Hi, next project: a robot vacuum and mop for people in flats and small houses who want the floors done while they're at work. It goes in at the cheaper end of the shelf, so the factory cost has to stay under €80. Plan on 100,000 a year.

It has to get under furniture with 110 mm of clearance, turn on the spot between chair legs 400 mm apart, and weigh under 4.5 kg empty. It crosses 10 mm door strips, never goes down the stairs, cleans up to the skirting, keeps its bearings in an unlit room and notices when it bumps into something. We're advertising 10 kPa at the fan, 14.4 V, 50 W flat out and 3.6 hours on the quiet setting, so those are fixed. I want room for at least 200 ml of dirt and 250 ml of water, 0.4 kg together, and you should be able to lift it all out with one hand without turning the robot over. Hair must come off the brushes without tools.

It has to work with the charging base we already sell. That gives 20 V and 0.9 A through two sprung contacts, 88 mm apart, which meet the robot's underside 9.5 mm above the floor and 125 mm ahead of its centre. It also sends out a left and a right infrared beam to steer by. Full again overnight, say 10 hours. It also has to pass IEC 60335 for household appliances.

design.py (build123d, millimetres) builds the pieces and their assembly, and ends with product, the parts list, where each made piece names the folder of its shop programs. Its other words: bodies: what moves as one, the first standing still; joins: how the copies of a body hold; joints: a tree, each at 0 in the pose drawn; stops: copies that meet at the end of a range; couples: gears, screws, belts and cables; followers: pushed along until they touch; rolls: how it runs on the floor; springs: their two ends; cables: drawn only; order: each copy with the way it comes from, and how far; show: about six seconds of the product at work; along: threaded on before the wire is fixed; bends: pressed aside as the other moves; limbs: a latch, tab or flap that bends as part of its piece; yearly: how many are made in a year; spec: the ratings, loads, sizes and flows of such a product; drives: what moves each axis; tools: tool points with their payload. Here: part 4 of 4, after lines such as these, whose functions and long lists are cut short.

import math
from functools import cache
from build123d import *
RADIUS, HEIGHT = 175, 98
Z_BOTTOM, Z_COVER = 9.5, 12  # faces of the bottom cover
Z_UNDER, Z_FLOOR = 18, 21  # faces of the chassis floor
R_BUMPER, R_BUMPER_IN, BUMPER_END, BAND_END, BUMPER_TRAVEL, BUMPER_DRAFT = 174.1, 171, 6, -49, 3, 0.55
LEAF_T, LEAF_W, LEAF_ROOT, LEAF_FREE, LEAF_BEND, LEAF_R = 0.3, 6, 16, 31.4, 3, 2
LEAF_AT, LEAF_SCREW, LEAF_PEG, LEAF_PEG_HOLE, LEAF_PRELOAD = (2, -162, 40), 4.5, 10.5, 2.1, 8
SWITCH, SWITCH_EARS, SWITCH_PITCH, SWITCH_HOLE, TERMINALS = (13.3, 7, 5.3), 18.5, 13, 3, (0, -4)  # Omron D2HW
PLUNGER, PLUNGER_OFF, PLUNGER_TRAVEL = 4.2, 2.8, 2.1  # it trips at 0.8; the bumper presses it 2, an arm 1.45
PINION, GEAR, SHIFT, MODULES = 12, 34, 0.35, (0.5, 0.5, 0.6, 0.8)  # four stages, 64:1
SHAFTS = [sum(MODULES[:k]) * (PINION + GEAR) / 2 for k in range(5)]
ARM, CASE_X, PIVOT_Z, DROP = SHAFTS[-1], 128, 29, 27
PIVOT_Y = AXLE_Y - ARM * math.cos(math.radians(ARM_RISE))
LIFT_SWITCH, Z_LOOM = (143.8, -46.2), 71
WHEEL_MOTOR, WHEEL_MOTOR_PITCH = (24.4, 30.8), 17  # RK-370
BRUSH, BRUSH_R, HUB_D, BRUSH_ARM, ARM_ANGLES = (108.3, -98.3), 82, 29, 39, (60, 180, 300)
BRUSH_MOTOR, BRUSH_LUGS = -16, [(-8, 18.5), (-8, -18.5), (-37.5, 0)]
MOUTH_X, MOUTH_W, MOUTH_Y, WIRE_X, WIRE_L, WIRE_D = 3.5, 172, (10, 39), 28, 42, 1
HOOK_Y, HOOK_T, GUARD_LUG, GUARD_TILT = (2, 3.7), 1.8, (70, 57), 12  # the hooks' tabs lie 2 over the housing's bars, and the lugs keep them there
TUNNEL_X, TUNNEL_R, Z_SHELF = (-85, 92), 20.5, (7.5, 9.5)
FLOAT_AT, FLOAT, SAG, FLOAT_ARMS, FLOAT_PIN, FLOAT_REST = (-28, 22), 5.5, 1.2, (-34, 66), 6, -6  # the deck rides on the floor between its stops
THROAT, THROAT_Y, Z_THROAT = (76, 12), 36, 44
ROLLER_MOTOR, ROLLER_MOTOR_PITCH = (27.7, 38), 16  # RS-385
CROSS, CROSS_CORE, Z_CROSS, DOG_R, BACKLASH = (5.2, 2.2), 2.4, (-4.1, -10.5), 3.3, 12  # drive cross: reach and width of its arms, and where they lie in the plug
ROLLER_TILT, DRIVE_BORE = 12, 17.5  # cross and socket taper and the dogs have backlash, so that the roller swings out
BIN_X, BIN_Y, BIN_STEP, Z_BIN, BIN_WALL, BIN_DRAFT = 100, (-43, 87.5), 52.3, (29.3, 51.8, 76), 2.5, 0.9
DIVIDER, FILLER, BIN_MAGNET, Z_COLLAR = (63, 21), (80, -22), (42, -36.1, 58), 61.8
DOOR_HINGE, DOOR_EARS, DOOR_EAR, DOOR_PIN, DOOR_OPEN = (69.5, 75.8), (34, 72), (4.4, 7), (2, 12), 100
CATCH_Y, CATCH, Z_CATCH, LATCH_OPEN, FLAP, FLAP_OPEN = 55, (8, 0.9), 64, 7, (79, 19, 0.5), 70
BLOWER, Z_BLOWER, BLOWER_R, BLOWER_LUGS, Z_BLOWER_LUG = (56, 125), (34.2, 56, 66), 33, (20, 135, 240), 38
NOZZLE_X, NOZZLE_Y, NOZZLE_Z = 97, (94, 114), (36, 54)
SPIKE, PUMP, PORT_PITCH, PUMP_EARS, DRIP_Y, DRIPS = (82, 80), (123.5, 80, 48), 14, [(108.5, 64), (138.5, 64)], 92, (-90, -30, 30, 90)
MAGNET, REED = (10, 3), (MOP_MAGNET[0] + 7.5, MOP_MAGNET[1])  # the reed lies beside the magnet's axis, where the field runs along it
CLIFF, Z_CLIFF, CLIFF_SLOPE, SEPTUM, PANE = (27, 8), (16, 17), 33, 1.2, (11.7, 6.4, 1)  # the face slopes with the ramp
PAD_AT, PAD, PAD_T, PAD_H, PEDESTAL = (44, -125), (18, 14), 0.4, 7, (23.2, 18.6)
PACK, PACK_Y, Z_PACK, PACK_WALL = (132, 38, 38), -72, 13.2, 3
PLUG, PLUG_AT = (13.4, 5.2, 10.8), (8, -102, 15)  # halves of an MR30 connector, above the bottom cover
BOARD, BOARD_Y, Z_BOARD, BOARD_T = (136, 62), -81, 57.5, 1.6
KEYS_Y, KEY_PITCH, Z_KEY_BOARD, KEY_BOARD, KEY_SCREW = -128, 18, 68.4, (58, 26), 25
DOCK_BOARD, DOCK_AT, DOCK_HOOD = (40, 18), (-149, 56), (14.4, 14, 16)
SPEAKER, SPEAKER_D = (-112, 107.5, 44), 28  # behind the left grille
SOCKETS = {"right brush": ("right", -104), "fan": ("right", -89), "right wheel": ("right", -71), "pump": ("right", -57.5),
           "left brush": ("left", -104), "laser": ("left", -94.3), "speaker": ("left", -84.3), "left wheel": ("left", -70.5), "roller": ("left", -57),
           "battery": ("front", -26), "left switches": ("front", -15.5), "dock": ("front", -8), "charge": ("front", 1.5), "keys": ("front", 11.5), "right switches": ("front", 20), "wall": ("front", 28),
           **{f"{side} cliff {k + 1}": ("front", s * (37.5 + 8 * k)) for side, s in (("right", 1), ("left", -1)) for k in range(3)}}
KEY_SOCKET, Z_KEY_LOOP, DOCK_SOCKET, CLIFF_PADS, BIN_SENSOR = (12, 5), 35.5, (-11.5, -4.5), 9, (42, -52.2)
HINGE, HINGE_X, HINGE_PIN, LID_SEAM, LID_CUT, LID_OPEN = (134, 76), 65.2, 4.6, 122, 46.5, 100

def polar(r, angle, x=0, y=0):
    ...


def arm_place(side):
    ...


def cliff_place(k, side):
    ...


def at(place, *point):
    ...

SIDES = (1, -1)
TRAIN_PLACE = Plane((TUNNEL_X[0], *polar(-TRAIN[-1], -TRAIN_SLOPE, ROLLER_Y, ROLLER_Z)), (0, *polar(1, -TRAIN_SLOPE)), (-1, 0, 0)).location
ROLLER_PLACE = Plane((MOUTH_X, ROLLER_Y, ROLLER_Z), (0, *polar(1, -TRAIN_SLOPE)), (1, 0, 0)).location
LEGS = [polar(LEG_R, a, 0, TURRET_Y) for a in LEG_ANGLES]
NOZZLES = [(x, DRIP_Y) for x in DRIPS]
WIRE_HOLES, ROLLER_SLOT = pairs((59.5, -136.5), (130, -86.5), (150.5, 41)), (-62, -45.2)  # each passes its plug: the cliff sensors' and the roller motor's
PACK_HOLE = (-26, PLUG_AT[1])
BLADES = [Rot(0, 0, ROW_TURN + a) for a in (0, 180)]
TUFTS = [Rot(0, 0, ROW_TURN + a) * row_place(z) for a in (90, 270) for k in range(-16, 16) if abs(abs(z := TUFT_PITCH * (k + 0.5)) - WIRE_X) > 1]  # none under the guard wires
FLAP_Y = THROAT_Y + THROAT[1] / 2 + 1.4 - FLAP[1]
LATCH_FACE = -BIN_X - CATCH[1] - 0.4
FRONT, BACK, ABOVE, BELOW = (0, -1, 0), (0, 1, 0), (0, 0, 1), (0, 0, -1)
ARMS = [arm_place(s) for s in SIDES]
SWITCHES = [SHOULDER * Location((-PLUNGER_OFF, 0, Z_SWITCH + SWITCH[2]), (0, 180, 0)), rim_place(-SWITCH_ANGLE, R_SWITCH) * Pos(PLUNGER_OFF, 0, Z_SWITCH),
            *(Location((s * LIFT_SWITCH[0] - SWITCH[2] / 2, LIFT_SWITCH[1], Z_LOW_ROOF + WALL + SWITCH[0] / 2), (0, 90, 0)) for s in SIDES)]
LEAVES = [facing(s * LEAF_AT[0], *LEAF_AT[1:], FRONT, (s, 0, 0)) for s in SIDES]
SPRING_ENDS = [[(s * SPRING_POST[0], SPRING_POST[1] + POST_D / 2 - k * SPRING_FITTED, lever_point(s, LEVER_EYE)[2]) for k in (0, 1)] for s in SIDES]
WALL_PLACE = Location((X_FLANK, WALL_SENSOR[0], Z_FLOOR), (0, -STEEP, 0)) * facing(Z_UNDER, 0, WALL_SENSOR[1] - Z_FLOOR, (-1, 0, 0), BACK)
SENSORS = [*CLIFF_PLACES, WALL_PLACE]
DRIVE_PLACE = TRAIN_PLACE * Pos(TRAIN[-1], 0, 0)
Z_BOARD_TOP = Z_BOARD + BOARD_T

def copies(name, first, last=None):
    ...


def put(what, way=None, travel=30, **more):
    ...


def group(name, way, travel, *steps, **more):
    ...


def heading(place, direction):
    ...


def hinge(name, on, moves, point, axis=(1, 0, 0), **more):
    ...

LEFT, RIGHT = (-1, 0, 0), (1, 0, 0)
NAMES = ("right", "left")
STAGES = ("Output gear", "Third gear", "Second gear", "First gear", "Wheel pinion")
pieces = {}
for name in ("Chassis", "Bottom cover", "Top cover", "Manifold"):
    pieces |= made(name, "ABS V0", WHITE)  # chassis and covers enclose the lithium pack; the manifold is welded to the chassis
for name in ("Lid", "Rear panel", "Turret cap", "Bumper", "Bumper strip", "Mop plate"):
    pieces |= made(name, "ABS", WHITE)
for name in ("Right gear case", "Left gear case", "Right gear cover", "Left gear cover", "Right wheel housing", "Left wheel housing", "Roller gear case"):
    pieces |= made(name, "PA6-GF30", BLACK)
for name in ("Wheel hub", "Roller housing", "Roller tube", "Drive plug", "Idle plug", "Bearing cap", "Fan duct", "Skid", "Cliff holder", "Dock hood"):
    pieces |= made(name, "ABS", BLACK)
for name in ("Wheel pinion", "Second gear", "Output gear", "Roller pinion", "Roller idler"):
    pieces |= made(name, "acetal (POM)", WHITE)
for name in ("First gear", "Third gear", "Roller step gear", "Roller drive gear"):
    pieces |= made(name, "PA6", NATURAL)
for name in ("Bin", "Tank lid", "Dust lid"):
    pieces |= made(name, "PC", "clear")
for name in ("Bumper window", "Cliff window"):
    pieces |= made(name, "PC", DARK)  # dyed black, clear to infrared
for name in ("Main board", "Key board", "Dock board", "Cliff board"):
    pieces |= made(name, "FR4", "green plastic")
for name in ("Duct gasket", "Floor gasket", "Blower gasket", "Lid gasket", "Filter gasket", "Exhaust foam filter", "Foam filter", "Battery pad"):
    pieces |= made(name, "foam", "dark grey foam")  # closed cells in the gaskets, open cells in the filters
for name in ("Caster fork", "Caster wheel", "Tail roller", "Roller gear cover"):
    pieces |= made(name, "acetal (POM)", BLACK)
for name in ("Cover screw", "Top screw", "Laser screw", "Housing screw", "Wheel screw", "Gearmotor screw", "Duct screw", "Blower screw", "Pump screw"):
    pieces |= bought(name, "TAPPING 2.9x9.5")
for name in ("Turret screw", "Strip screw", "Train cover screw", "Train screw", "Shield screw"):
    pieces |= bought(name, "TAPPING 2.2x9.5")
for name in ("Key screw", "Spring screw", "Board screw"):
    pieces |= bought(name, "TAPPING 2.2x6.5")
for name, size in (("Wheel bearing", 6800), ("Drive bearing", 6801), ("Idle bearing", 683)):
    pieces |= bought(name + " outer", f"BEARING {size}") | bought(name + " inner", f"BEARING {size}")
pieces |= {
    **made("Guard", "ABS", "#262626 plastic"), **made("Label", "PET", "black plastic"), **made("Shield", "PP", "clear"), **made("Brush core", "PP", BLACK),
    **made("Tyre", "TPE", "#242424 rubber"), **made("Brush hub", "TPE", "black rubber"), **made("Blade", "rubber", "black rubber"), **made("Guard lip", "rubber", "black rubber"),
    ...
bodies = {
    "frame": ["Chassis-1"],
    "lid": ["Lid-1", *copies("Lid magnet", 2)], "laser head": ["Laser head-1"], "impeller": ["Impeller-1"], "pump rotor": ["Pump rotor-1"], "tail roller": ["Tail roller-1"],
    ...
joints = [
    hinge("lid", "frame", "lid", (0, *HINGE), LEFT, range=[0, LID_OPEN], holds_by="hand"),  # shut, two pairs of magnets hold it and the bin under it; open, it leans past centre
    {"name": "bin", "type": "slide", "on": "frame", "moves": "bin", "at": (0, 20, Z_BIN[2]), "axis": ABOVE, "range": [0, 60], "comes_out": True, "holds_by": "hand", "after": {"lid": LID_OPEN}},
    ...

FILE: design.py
limbs = [
    {"name": "dust latch", "of": "Dust lid-1", "box": [(LATCH_FACE - 4, CATCH_Y - 8, Z_CATCH - 6), (LATCH_FACE + 1.5, CATCH_Y + 8, Z_BIN[2] - 0.5)], "at": (LATCH_FACE - 0.7, CATCH_Y, Z_BIN[2] - 0.5), "axis": BACK, "range": [0, LATCH_OPEN]},
    {"name": "inlet flap", "of": "Inlet flap-1", "box": [(-FLAP[0], 4, -1), (FLAP[0], FLAP[1] + 1, 2)], "at": (0, FLAP_Y + 4, Z_COLLAR + FLAP[2]), "axis": RIGHT, "range": [0, FLAP_OPEN]},  # the air lifts it
]
stops = [
    {"joint": "lid", "at": 0, "between": ["Lid-1", "Top cover-1"]}, {"joint": "lid", "at": LID_OPEN, "between": ["Lid-1", "Top cover-1"]},
    {"joint": "bin", "at": 0, "between": ["Bin-1", "Chassis-1"]},
    {"joint": "dust lid", "at": 0, "between": ["Dust lid-1", "Bin-1"]}, {"joint": "dust lid", "at": DOOR_OPEN, "between": ["Dust lid-1", "Tank lid-1"]},
    {"joint": "bumper", "at": 0, "between": ["Bumper strip-1", "Chassis-1"]}, {"joint": "bumper", "at": BUMPER_TRAVEL, "between": ["Bumper-1", "Chassis-1"]},
    {"joint": "roller float", "at": -SAG, "between": ["Roller housing-1", "Bottom cover-1"]}, {"joint": "roller float", "at": FLOAT, "between": ["Roller housing-1", "Chassis-1"]},
]
couples = [
    {"follows": "roller idler", "drive": "roller", "ratio": -1, "between": ["Roller idler-1", "Roller drive gear-1"]},
    {"follows": "roller step gear", "drive": "roller idler", "ratio": -GEAR / PINION, "between": ["Roller step gear-1", "Roller idler-1"]},
    {"follows": "roller rotor", "drive": "roller step gear", "ratio": -GEAR / PINION, "between": ["Roller pinion-1", "Roller step gear-1"]},
]
drives = [
    {"joint": "roller", "by": ["Roller motor-1", "Roller rotor-1"], "rated": 0.05, "peak": 0.3, "speed": 7500},
    {"joint": "fan", "by": ["Blower-1", "Impeller-1"], "rated": 0.008, "peak": 0.02, "speed": 180000},
    {"joint": "laser", "by": ["Laser base-1", "Laser head-1"], "rated": 0.004, "peak": 0.015, "speed": 1800},
    {"joint": "pump", "by": ["Pump-1", "Pump rotor-1"], "rated": 0.02, "peak": 0.06, "speed": 360},
]
joins = [[a + "-1", b + "-1", how] for a, b, how in (
    ("Label", "Bottom cover", "glue"), ("Battery pad", "Bottom cover", "glue"), ("Manifold", "Chassis", "weld"), ("Speaker", "Chassis", "glue"), ("Reed switch", "Chassis", "glue"),
    ("Bumper window", "Bumper", "weld"), ("Caster stem", "Caster fork", "press"), ("Caster pin", "Caster fork", "snap"), ("Caster clip", "Caster stem", "snap"),
    ("Tail pin", "Bottom cover", "snap"), ("Mop plate", "Bottom cover", "snap"), ("Mop hem", "Mop cloth", "sew"), ("Mop hem", "Hem tape", "sew"), ("Hem tape", "Mop plate", "glue"),
    ("Roller pinion", "Roller rotor", "press"), ("Drive bearing outer", "Roller gear case", "press"), ("Drive bearing inner", "Roller drive gear", "press"),
    ("Drive plug", "Roller tube", "glue"), ("Idle plug", "Roller tube", "glue"), ("Roller pin", "Idle plug", "press"), ("Idle bearing inner", "Roller pin", "press"),
    ("Idle bearing outer", "Bearing cap", "press"), ("Guard", "Roller housing", "snap"), ("Guard lip", "Guard", "glue"),
    ("Tank lid", "Bin", "weld"), ("Lid gasket", "Dust lid", "glue"), ("Inlet flap", "Bin", "glue"), ("Filter gasket", "Filter", "glue"),
    ("Filler plug", "Tank lid", "press"), ("Tank valve", "Bin", "snap"), ("Floor gasket", "Chassis", "glue"), ("Magnet", "Bin", "glue"), ("Bellows", "Chassis", "snap"), ("Dock hood", "Dock board", "glue"),
    ("Duct gasket", "Fan duct", "glue"), ("Blower gasket", "Fan duct", "glue"), ("Exhaust duct", "Blower", "press"), ("Exhaust foam filter", "Exhaust duct", "press"))]
joins += [["Magnet-2", "Mop plate-1", "glue"],
          *([c, "Roller tube-1", "snap"] for c in copies("Blade", 2)), *([c, "Roller tube-1", "press"] for c in copies("Roller tuft", len(TUFTS))),
          *([c, "Tank lid-1", "snap"] for c in copies("Dust lid pin", 2)),
          *([c, f"Cliff holder-{n}", "glue"] for n in range(1, len(SENSORS) + 1) for c in ("Chassis-1", f"Cliff board-{n}", *copies("Cliff window", 2 * n - 1, 2 * n))),
          *([c, "Guard-1", "glue"] for c in copies("Guard wire", 2) + copies("Felt pad", 4)),
          *([c, "Lid-1" if k < 2 else "Top cover-1", "glue"] for k, c in enumerate(copies("Lid magnet", 4))),
          *([c, "Chassis-1", "glue"] for c in copies("Charging pad", 2)), *([c, "Bottom cover-1", "glue"] for c in copies("Skid", 4)),
          *([c, other, "press"] for c in copies("Hose", 2) for other in ("Chassis-1", "Pump-1")),
          *([c, "Mop plate-1", "glue"] for c in copies("Hook tape", 6)), *(["Mop cloth-1", c, "sew"] for c in copies("Hook tape", 6))]  # only the loops are sewn on: the cloth peels off the hooks
springs, followers, modules = [], [], []

for n, (side, s) in enumerate(zip(NAMES, SIDES), 1):
    case, cover, housing = (f"{side.title()} {part}-1" for part in ("gear case", "gear cover", "wheel housing"))
    pins, case_screws, motor_screws = copies("Gear pin", 3 * n - 2, 3 * n), copies("Case screw", 3 * n - 2, 3 * n), copies("Wheel motor screw", 2 * n - 1, 2 * n)
    tufts, arm, outward, inward = copies("Tuft", 3 * n - 2, 3 * n), f"{side} arm", (s, 0, 0), (-s, 0, 0)
    train = [f"{side} {stage}" for stage in ("wheel", "third gear", "second gear", "first gear", "rotor")]
    bodies |= {
        arm: [case, cover, f"Wheel motor-{n}", f"Wheel bearing outer-{n}", *pins, *case_screws, *motor_screws],
        **{body: [f"{gear}-{n}"] for body, gear in zip(train, STAGES)},
        f"{side} brush": [f"Brush shaft-{n}", f"Brush core-{n}", f"Brush hub-{n}", *tufts],
        f"{side} bump switch": [f"Bump plunger-{n}"], f"{side} lift switch": [f"Lift plunger-{n}"]}
    bodies[train[0]] += [f"{part}-{n}" for part in ("Wheel hub", "Tyre", "Lock washer", "Wheel screw", "Wheel bearing inner")]
    bodies[train[-1]] += [f"Wheel rotor-{n}"]
    joints += [
        hinge(f"{side} suspension", "frame", arm, (s * CASE_X, PIVOT_Y, PIVOT_Z), LEFT, range=[0, DROP], lifted=True),
        *(hinge(body, arm, body, at(ARMS[n - 1], u, 0, 5)) for body, u in zip(train, SHAFTS[::-1])),
        hinge(f"{side} brush", "frame", f"{side} brush", (s * BRUSH[0], BRUSH[1], Z_FLOOR), (0, 0, -s)),
        *({"name": f"{side} {job} switch", "type": "slide", "on": "frame", "moves": f"{side} {job} switch", "at": at(SWITCHES[k], -PLUNGER_OFF, 0, SWITCH[2] / 2), "axis": heading(SWITCHES[k], BACK),
           "range": [0, PLUNGER_TRAVEL]} for job, k in (("bump", n - 1), ("lift", n + 1)))]
    stops += [{"joint": f"{side} suspension", "at": 0, "between": [case, housing]}, {"joint": f"{side} suspension", "at": DROP, "between": [cover, housing]}]
    couples += [{"follows": train[k + 1], "drive": train[k], "ratio": -GEAR / PINION, "between": [f"{STAGES[k + 1]}-{n}", f"{STAGES[k]}-{n}"]} for k in range(4)]
    drives += [{"joint": train[0], "by": [f"Wheel motor-{n}", f"Wheel rotor-{n}"], "rated": 0.12, "peak": 0.6, "speed": 480},
               {"joint": f"{side} brush", "by": [f"Brush gearmotor-{n}", f"Brush shaft-{n}"], "rated": 0.03, "peak": 0.12, "speed": 900}]
    followers += [{"joint": f"{side} bump switch", "between": [f"Bump plunger-{n}", "Bumper-1"], "toward": -1},
                  {"joint": f"{side} lift switch", "between": [f"Lift plunger-{n}", cover], "toward": -1}]
    springs += [{"copy": f"Wheel spring-{n}", "from": ["frame", SPRING_ENDS[n - 1][0]], "to": [arm, SPRING_ENDS[n - 1][1]]},
                {"copy": f"Bumper spring-{n}", "from": ["frame", at(LEAVES[n - 1], LEAF_SCREW, 0, 0)],
                 "to": ["bumper", at(LEAVES[n - 1] * Pos(LEAF_ROOT, 0, LEAF_T) * Rot(0, -LEAF_BEND, 0), LEAF_FREE, 0, 0)]}]
    joins += [[f"Wheel bearing outer-{n}", case, "press"], [f"Wheel bearing inner-{n}", f"Output gear-{n}", "press"],
              [f"Wheel pinion-{n}", f"Wheel rotor-{n}", "press"], [f"Tyre-{n}", f"Wheel hub-{n}", "press"], [f"Lift switch-{n}", housing, "glue"],
              [f"Brush hub-{n}", f"Brush shaft-{n}", "snap"], *([t, f"Brush hub-{n}", "overmould"] for t in (*tufts, f"Brush core-{n}"))]
    modules += [
        *group(arm, ABOVE, 80,
               put(case), put([f"Wheel bearing outer-{n}", f"Wheel bearing inner-{n}"], inward), put([f"Wheel motor-{n}", f"Wheel rotor-{n}"], inward),
               put(motor_screws, outward), put(pins, outward), *(put(f"{gear}-{n}", outward, 35) for gear in ("Wheel pinion", "Output gear", "Third gear", "First gear", "Second gear")),
               put(cover, outward), put(case_screws, outward),
               group(f"{side} wheel", inward, 30, put(f"Wheel hub-{n}"), put(f"Tyre-{n}", inward)), put(f"Lock washer-{n}", inward), put(f"Wheel screw-{n}", inward)),
        put(housing, ABOVE, 70), put(copies("Housing screw", 3 * n - 2, 3 * n), ABOVE, 70), put(f"Corner screw-{n}", BELOW), put([f"Lift switch-{n}", f"Lift plunger-{n}"], ABOVE),
        put(f"Wheel spring-{n}", ABOVE), put(f"Anchor washer-{n}", ABOVE), put(f"Anchor screw-{n}", ABOVE),
        put([f"Brush gearmotor-{n}", f"Brush shaft-{n}"], ABOVE, 70), put(copies("Gearmotor screw", 3 * n - 2, 3 * n), ABOVE, 70)]

sensors = [step for n, place in enumerate(SENSORS, 1) for step in group(
    f"sensor {n}", heading(place, BELOW), 20, put(f"Cliff holder-{n}"), put(copies("Cliff window", 2 * n - 1, 2 * n), heading(place, BELOW)), put(f"Cliff board-{n}", heading(place, ABOVE)))]
order = [
    put("Chassis-1"), put("Manifold-1", BELOW), put(copies("Charging pad", 2), BELOW), *sensors,
    *(put([f"Bump switch-{n}", f"Bump plunger-{n}"], ABOVE, 60) for n in (1, 2)), put(copies("Switch screw", 4), ABOVE, 60), put(copies("Bumper spring", 2), FRONT), put(copies("Spring screw", 2), FRONT),
    *group("caster", BELOW, 50, put("Caster fork-1"), put("Caster stem-1", BELOW, 45), group("caster wheel", BELOW, 30, put("Caster wheel-1"), put("Caster pin-1", RIGHT, 35))),
    put("Caster clip-1", LEFT, 12), *modules, put("Floor gasket-1", ABOVE, 70),
    *group("fan duct", ABOVE, 70, put("Fan duct-1"), put("Duct gasket-1", FRONT), put("Blower gasket-1", ABOVE)), put(copies("Duct screw", 3), ABOVE, 70),
    *group("blower", ABOVE, 60, put(["Blower-1", "Impeller-1"]), group("exhaust", RIGHT, 30, put("Exhaust duct-1"), put("Exhaust foam filter-1", RIGHT, 50))), put(copies("Blower screw", 3), ABOVE, 50),
    put(copies("Hose", 2), ABOVE, 60), put(["Pump-1", "Pump rotor-1"], ABOVE, 60), put(copies("Pump screw", 2), ABOVE, 40),
    put(["Speaker-1", "Reed switch-1"], ABOVE, 60), put("Main board-1", ABOVE), put(copies("Board screw", 2), ABOVE),
    *group("bumper", FRONT, 190, put("Bumper-1"), put("Bumper window-1", BACK)), put("Bumper strip-1", BELOW), put(copies("Strip screw", 8), BELOW),
    # on its back: deck and battery lie in their seats, their plugs go through the floor, and the cover carries no lead and nothing loose
    *group("roller deck", BELOW, 55, put("Roller housing-1"),
           group("roller drive", LEFT, 60, put("Roller gear case-1"), put(["Drive bearing outer-1", "Drive bearing inner-1"], RIGHT), put(["Roller motor-1", "Roller rotor-1"], RIGHT),
                 put(copies("Roller motor screw", 2) + copies("Train pin", 2), LEFT), *(put(f"Roller {gear}-1", LEFT) for gear in ("pinion", "step gear", "idler", "drive gear")),
                 put("Roller gear cover-1", LEFT), put(copies("Train cover screw", 3), LEFT)),
           put(copies("Train screw", 2), LEFT)),
    put("Battery-1", BELOW, 50), put(["Battery socket-1", "Battery plug-1"], BELOW),
    *group("bottom cover", BELOW, 40, put("Bottom cover-1"), put("Label-1", BELOW), put(copies("Skid", 4), BELOW), put("Battery pad-1", ABOVE),
           group("tail roller", BELOW, 20, put("Tail roller-1"), put("Tail pin-1", RIGHT, 15))),
    put(copies("Cover screw", 8) + ["Seal screw-1"], BELOW),
    # upright again: every lead is plugged into the open main board, those of keys and laser with the top cover held above it
    put("Bellows-1", ABOVE, 40), *group("dock board", ABOVE, 40, put("Dock board-1"), put("Dock hood-1", FRONT)), put("Shield-1", ABOVE), put(copies("Shield screw", 2), ABOVE),
    *group("top", ABOVE, 50, put("Top cover-1"), put(copies("Lid magnet", 3, 4), ABOVE), put("Keypad-1", BELOW), put("Key board-1", BELOW), put(copies("Key screw", 2), BELOW),
           put(["Laser base-1", "Laser head-1"], ABOVE, 40), put(copies("Laser screw", 4), ABOVE, 40)), put(copies("Top screw", 6), ABOVE, 40),
    *group("bin", ABOVE, 60, put("Bin-1"), put(["Tank valve-1", "Magnet-1"], BELOW), put(["Tank lid-1", "Inlet flap-1"], ABOVE), put("Filler plug-1", ABOVE),
           put("Foam filter-1", ABOVE, 50), group("filter", ABOVE, 50, put("Filter-1"), put("Filter gasket-1", BACK)),
           group("dust lid", ABOVE, 30, put("Dust lid-1"), put("Lid gasket-1", BELOW), put("Dust lid pin-1", FRONT, 15), put("Dust lid pin-2", BACK, 15))),
    *group("lid", ABOVE, 35, put("Lid-1"), put(copies("Lid magnet", 2), BELOW)),
    *group("rear panel", ABOVE, 35, put("Rear panel-1"), put("Turret cap-1", ABOVE), put(copies("Turret screw", len(LEGS)), BELOW)), put(copies("Panel screw", 2), BELOW, 80),
    *group("roller", None, 0, put("Roller tube-1"), *(put(f"Blade-{n}", heading(ROLLER_PLACE * place, RIGHT)) for n, place in enumerate(BLADES, 1)),
           *(put(f"Roller tuft-{n}", heading(ROLLER_PLACE * place, ABOVE), 15) for n, place in enumerate(TUFTS, 1)),
           put("Drive plug-1", LEFT), put("Idle plug-1", RIGHT), put("Roller pin-1", RIGHT),
           group("bearing cap", RIGHT, 20, put("Bearing cap-1"), put(["Idle bearing outer-1", "Idle bearing inner-1"], LEFT)),
           turn={"at": at(DRIVE_PLACE, 0, 0, sum(Z_CROSS) / 2), "axis": BACK, "angle": ROLLER_TILT}, path=[(x, 0, z) for x, z in (polar(7.5, -ROLLER_TILT), (0, -50))]),
    *group("guard", None, 0, put("Guard-1"), put(["Guard lip-1", *copies("Felt pad", 4)], BELOW), put(copies("Guard wire", 2), ABOVE),
           turn={"at": (0, 1.2, Z_SHELF[0]), "axis": LEFT, "angle": GUARD_TILT}, path=[(0, *polar(3, -GUARD_TILT)), (0, 0, -25)]),
    *(step for n in (1, 2) for step in group(f"brush {n}", BELOW, 30, put([*copies("Tuft", 3 * n - 2, 3 * n), f"Brush core-{n}"]), put(f"Brush hub-{n}", in_place="poured"))),  # injection-moulded round core and tufts
    *group("mop", BELOW, 30, put("Mop plate-1"), put("Magnet-2", ABOVE), group("cloth", BELOW, 20, put("Mop cloth-1"), put("Mop hem-1", ABOVE), put(["Hem tape-1", *copies("Hook tape", 6)], ABOVE))),
]


def lead(d, finish, *corners, ends_on="frame"):
    """A cable of straight runs and round bends; its last bend and run are carried by the body ends_on."""
    points = [Vector(c) for c in corners]
    ways = [(b - a).normalized() for a, b in zip(points, points[1:])]
    spots = [(points[0], ways[0])]
    for corner, u, v in zip(points[1:], ways, ways[1:]):
        half, radius = math.radians(u.get_angle(v)) / 2, BEND * d
        middle = corner + (v - u).normalized() * radius * (1 / math.cos(half) - 1)
        spots += [(corner - u * radius * math.tan(half), u), (middle, (u + v).normalized()), (corner + v * radius * math.tan(half), v)]
    spots.append((points[-1], ways[-1]))
    return {"d": d, "finish": finish + " plastic", "through": [[ends_on if k >= len(spots) - 4 else "frame", tuple(p), tuple(w)] for k, (p, w) in enumerate(spots)]}


def cores(d, colours, pitch, *corners):
    """Single cores that run side by side, each a step of pitch from the last."""
    return [lead(d, colour, *(Vector(c) + Vector(pitch) * (k - (len(colours) - 1) / 2) for c in corners)) for k, colour in enumerate(colours)]


def socket(name, rise, out, aside=0):
    """A cable's end in a socket of the main board, and its first corner, so far outside the board's edge."""
    edge, place = SOCKETS[name]
    if edge == "front":
        return [(place + aside, BOARD_Y - BOARD[1] / 2 - k, Z_BOARD_TOP + rise) for k in (-3, out)]
    return [((BOARD[0] / 2 + k) * (1 if edge == "right" else -1), place + aside, Z_BOARD_TOP + rise) for k in (-3, out)]


def side_of(s, *points):
    return [(s * x, y, z) for x, y, z in points]


def cliff_lead(k, s, end, z):
    """The last runs of a cliff sensor's flat lead: down from z through the floor, and along under it into the holder."""
    hole, place, level = Vector(*WIRE_HOLES[2 * k + (s < 0)], 0), cliff_place(k, s), (Z_CLIFF[1] + Z_UNDER) / 2
    mouth, pads = (Vector(at(place, s * end * CLIFF_PADS, y, level)) for y in (CLIFF[1] / 2 + 1.5, 1))
    x, y, _ = hole + (hole - Vector(mouth.X, mouth.Y)).normalized() * 1.5
    return [(x, y, z), (x, y, level), mouth, pads]


# Rails: VBAT, 14.4 V (12 to 16.8) from the pack, 3.5 A at work and 8 A fused. The charger U10 drives Q2 and L2 from the dock's 20 V, 0.9 A, on the two pads:
#   by itself it wakes and trickles a flat pack, then holds 0.8 A and 16.8 V.
#   5 V, 2 A, from U3, which diodes feed from the pack or the dock; 3.3 V, 0.8 A, from U4. The power key or the dock starts U3 and the controller holds it on; off, the pack gives 80 uA.
#   VM, the motors' rail, is VBAT behind the cut-off Q1, which the controller opens on a key, a lifted wheel or a cliff, and which falls open when it resets.
# Wheel motors: bridges U6 and U7 on VM, limited to 0.58 A, which is 0.6 N m at the wheel; one six-core cable each, with the encoder's 3.3 V and two channels. They brake by shorting, and one whose encoder stands still for 0.5 s under power is switched off.
# Roller motor: Q5 on VM with a shunt, 3 A stalled, two leads. Brush motors: Q6 and Q7 on VM with a shunt each, 0.5 A stalled, two leads each. A stalled motor is switched off. Pump: Q8 on 5 V, two leads.
# Fan: VM, 2.5 A, to its own driver, with speed input and output; the controller slows it when the roller's shunt shows hard work. Laser: 5 V behind Q11, 0.4 A, with speed input and serial output. Speaker: amplifier U8.
# Inputs at 3.3 V: six cliff sensors and the wall sensor, each on a flat four-core lead with its own plug; a bump and a lift switch on one plug a side;
#   mop reed, dock board, key board, pack thermistor; bin sensor U9 on the board, 16 from the bin's magnet and level with it, in 6 mT.
BEND, TWIN = 3.5, ("red", "black")
lift = at(SWITCHES[2], 0, SWITCH[1] + 2.5, SWITCH[2] / 2)
motor_tabs = [at(TRAIN_PLACE, s * (ROLLER_MOTOR[0] / 2 - 3.5), 0, -ROLLER_MOTOR[1] - 2) for s in SIDES]
cables = [
    lead(3.6, "black", *socket("battery", 3, 26), (PACK_HOLE[0] - 2, *PLUG_AT[1:]), (PLUG_AT[0] - PLUG[2], *PLUG_AT[1:])),
    lead(3.6, "black", (PLUG_AT[0] + PLUG[2], *PLUG_AT[1:]), (PLUG_AT[0] + PLUG[2] + 14, *PLUG_AT[1:]), (PLUG_AT[0] + PLUG[2] + 24, PACK_Y - PACK[1] / 2 + 4, PLUG_AT[2])),
    *cores(0.8, (*TWIN, "white", "yellow", "blue"), RIGHT, *socket("keys", 1.5, 5),  # a loop lets the top cover lift 55
           (SOCKETS["keys"][1], BOARD_Y - BOARD[1] / 2 - 5, Z_KEY_LOOP), *((KEY_SOCKET[0], KEYS_Y + KEY_SOCKET[1], z) for z in (Z_KEY_LOOP, Z_KEY_BOARD))),
    *cores(0.8, (*TWIN, "white", "yellow"), RIGHT, *socket("dock", 1.5, 6), (DOCK_SOCKET[0], -129, 53), (DOCK_SOCKET[0], -139, DOCK_AT[1] + DOCK_SOCKET[1]), (DOCK_SOCKET[0], DOCK_AT[0] + BOARD_T, DOCK_AT[1] + DOCK_SOCKET[1])),
    lead(3, "black", *socket("fan", 2.8, 30), (122, -72, Z_LOOM), (141.5, -52, Z_LOOM), (141.5, 44, Z_LOOM), (126, 80, 66), (108, 114.5, 61.5), (BLOWER[0] + 24, 114.5, 61.5)),
    *cores(1.2, TWIN, (0, 0, 1.35), *socket("pump", 2, 32), (118, -56, Z_LOOM), (136, -46, Z_LOOM), (136, 28, Z_LOOM), (PUMP[0], 41, 60), (PUMP[0], 50, 60)),
    lead(2.6, "black", *socket("laser", 2, 34), (-124, -74, Z_LOOM), (-145, -53, Z_LOOM), (-145, 40, Z_LOOM), (-126, 82, 66), (-72, 143.2, 62.5), (-50, 143.2, 46), (-30, 143.2, 62.5), (-17, 143.2, 62.5)),
    *cores(1, ("white", "black"), (0.8, 0.8, 0.8), *socket("speaker", 2, 32, -1.25), (-121, -69, Z_LOOM), (-140.5, -50, Z_LOOM), (-140.5, 38, Z_LOOM), (*REED, 50), (*REED, Z_FLOOR + 3.5)),
    *cores(1, TWIN, (0.8, 0.8, 0.8), *socket("speaker", 2, 29, 1.25), (-118, -65, Z_LOOM), (-136, -47, Z_LOOM), (-136, 32, Z_LOOM), (-120, 78, 62), (SPEAKER[0] + 7, SPEAKER[1], 57), (SPEAKER[0] + 7, *SPEAKER[1:]), SPEAKER),
    *(lead(1.3, colour, *socket("roller", 2.8, 9 + k, 1.25 * k), (-76 - k, -48 + k, 44), (ROLLER_SLOT[0] - k, ROLLER_SLOT[1] - 1, 34), (ROLLER_SLOT[0] - k, ROLLER_SLOT[1] - 1, 15.5),
           (-40, y, 15.5), (-40, y, z), (x, y, z), ends_on="roller deck") for k, colour, (x, y, z) in zip(SIDES, TWIN, motor_tabs)),
]
for side, s in zip(NAMES, SIDES):
    plug, switches = at(arm_place(s), -8, 0, -WHEEL_MOTOR[1] - 7), f"{side} switches"
    rim = lambda z, k: side_of(s, (98 + k, -119 - k, z), (122 + k, -86 - k, z), (143, -78, z), (152, -66, z))
    under = lambda name, aside, y, z: [*socket(name, 1.5, 3, aside), (SOCKETS[name][1] + aside + 3 * s, y, z + 1), (s * 40, y, z)]  # down, to pass under the cliff sensors' leads
    cables += [
        lead(2.8, "black", *socket(f"{side} wheel", 2.5, 10), (s * 78, *plug[1:]), plug, ends_on=f"{side} arm"),
        *cores(1.3, TWIN, (0, 2, 0), *socket(f"{side} brush", 2.5, 16.3), *side_of(s, (BRUSH[0] + BRUSH_MOTOR - 8, BRUSH[1], Z_FLOOR + 32))),
        lead(1.4, "red" if s > 0 else "black", *socket("charge", 2.5, 19, s), *side_of(s, (22, -133, 56), (35.2, PAD_AT[1], 44), (35.2, PAD_AT[1], Z_BOTTOM + PAD_H - 0.5))),
        *(lead(1, colour, *under(switches, -s * k, -123 - 1.2 * k, 55), *side_of(s, (70, -123 - 1.2 * k, 55), *(at(SWITCHES[0], t, SWITCH[1] + y, SWITCH[2] / 2 - z) for y, z in ((8, 16), (8, 0), (2.5, 0)))))
          for k, t, colour in zip((1, 0), TERMINALS[::-1], ("yellow", "black"))),
        lead(0.9, "grey", *socket(f"{side} cliff 1", 1.5, 14), *cliff_lead(0, s, 1, 58)),
        lead(0.9, "grey", *socket(f"{side} cliff 2", 1.5, 10), *side_of(s, (100, -121, 60)), *cliff_lead(1, s, -1, 56)),
        lead(0.9, "grey", *socket(f"{side} cliff 3", 1.5, 6), *rim(61, 0), *side_of(s, (151, -20, 57)), *cliff_lead(2, s, -1, 57)),
        *(lead(1, colour, *under(switches, s * (1 - k), -120.5 - 1.2 * k, 55), *rim(z + 1.5, 0), *side_of(s, (152, -30, z), (lift[0], -30, z), (*lift[:2], z)))
          for k, z, colour in ((0, lift[2], "black"), (1, lift[2] - TERMINALS[1], "blue"))),
    ]
    if s > 0:
        pads = at(WALL_PLACE, -CLIFF_PADS, 1, Z_CLIFF[1])
        cables += [lead(0.9, "grey", *under("wall", 0, -119, 55), *rim(55, -2), (154, -44, 52), (154, *pads[1:]), pads)]


def work(turns, **more):
    """All drives at work; turns counts the brushes' revolutions. The side brushes sweep inward, and the roller sweeps back onto the lip."""
    return {"right brush": 360 * turns, "left brush": 360 * turns, "roller": 1080 * turns, "laser": 720 * turns, "fan": 1800 * turns, "pump": 180 * turns, **more}


product = {
    "name": "Hussa robot vacuum and mop", "yearly": 100000,
    "pieces": pieces, "bodies": bodies, "joins": joins, "joints": joints, "stops": stops, "couples": couples, "followers": followers, "springs": springs, "drives": drives, "limbs": limbs,
    "bends": [["Bellows-1", "Roller housing-1"]],
    "rolls": {"along": FRONT, "wheels": [["right wheel", "Tyre-1"], ["left wheel", "Tyre-2"], ["caster wheel", "Caster wheel-1"]]},
    "tools": [{"on": "Bin-1", "at": (0, 20, Z_BIN[1]), "payload_kg": 0.4}],
    "cables": cables, "order": order,
    "show": [{"move": work(2, roll=300), "seconds": 2.2, "steady": True},
             {"move": work(2.3, **{"bumper": BUMPER_TRAVEL, "roller float": FLOAT}), "seconds": 0.4, "steady": True},
             {"move": work(3, **{"roll": 180, "bumper": 0, "roller float": 0, "caster swivel": 180}), "seconds": 1, "steady": True},
             {"move": {"lid": LID_OPEN}, "seconds": 1}, {"move": {"bin": 60}, "seconds": 1}],
    "spec": {"size": [2 * RADIUS, 2 * RADIUS, HEIGHT], "grams": 4000, "volts": 14.4, "watts": 50, "run_hours": 3.6,
             "flows": [{"of": "air", "in": (MOUTH_X, THROAT_Y, Z_THROAT - 2), "out": (NOZZLE_X + 5, sum(NOZZLE_Y) / 2, sum(NOZZLE_Z) / 2), "open": {"inlet flap": FLAP_OPEN}, "bore": 8},
                       {"of": "water", "in": (*SPIKE, Z_BIN[0] + 10), "out": (*NOZZLES[0], Z_BOTTOM), "bore": 1}]},
}
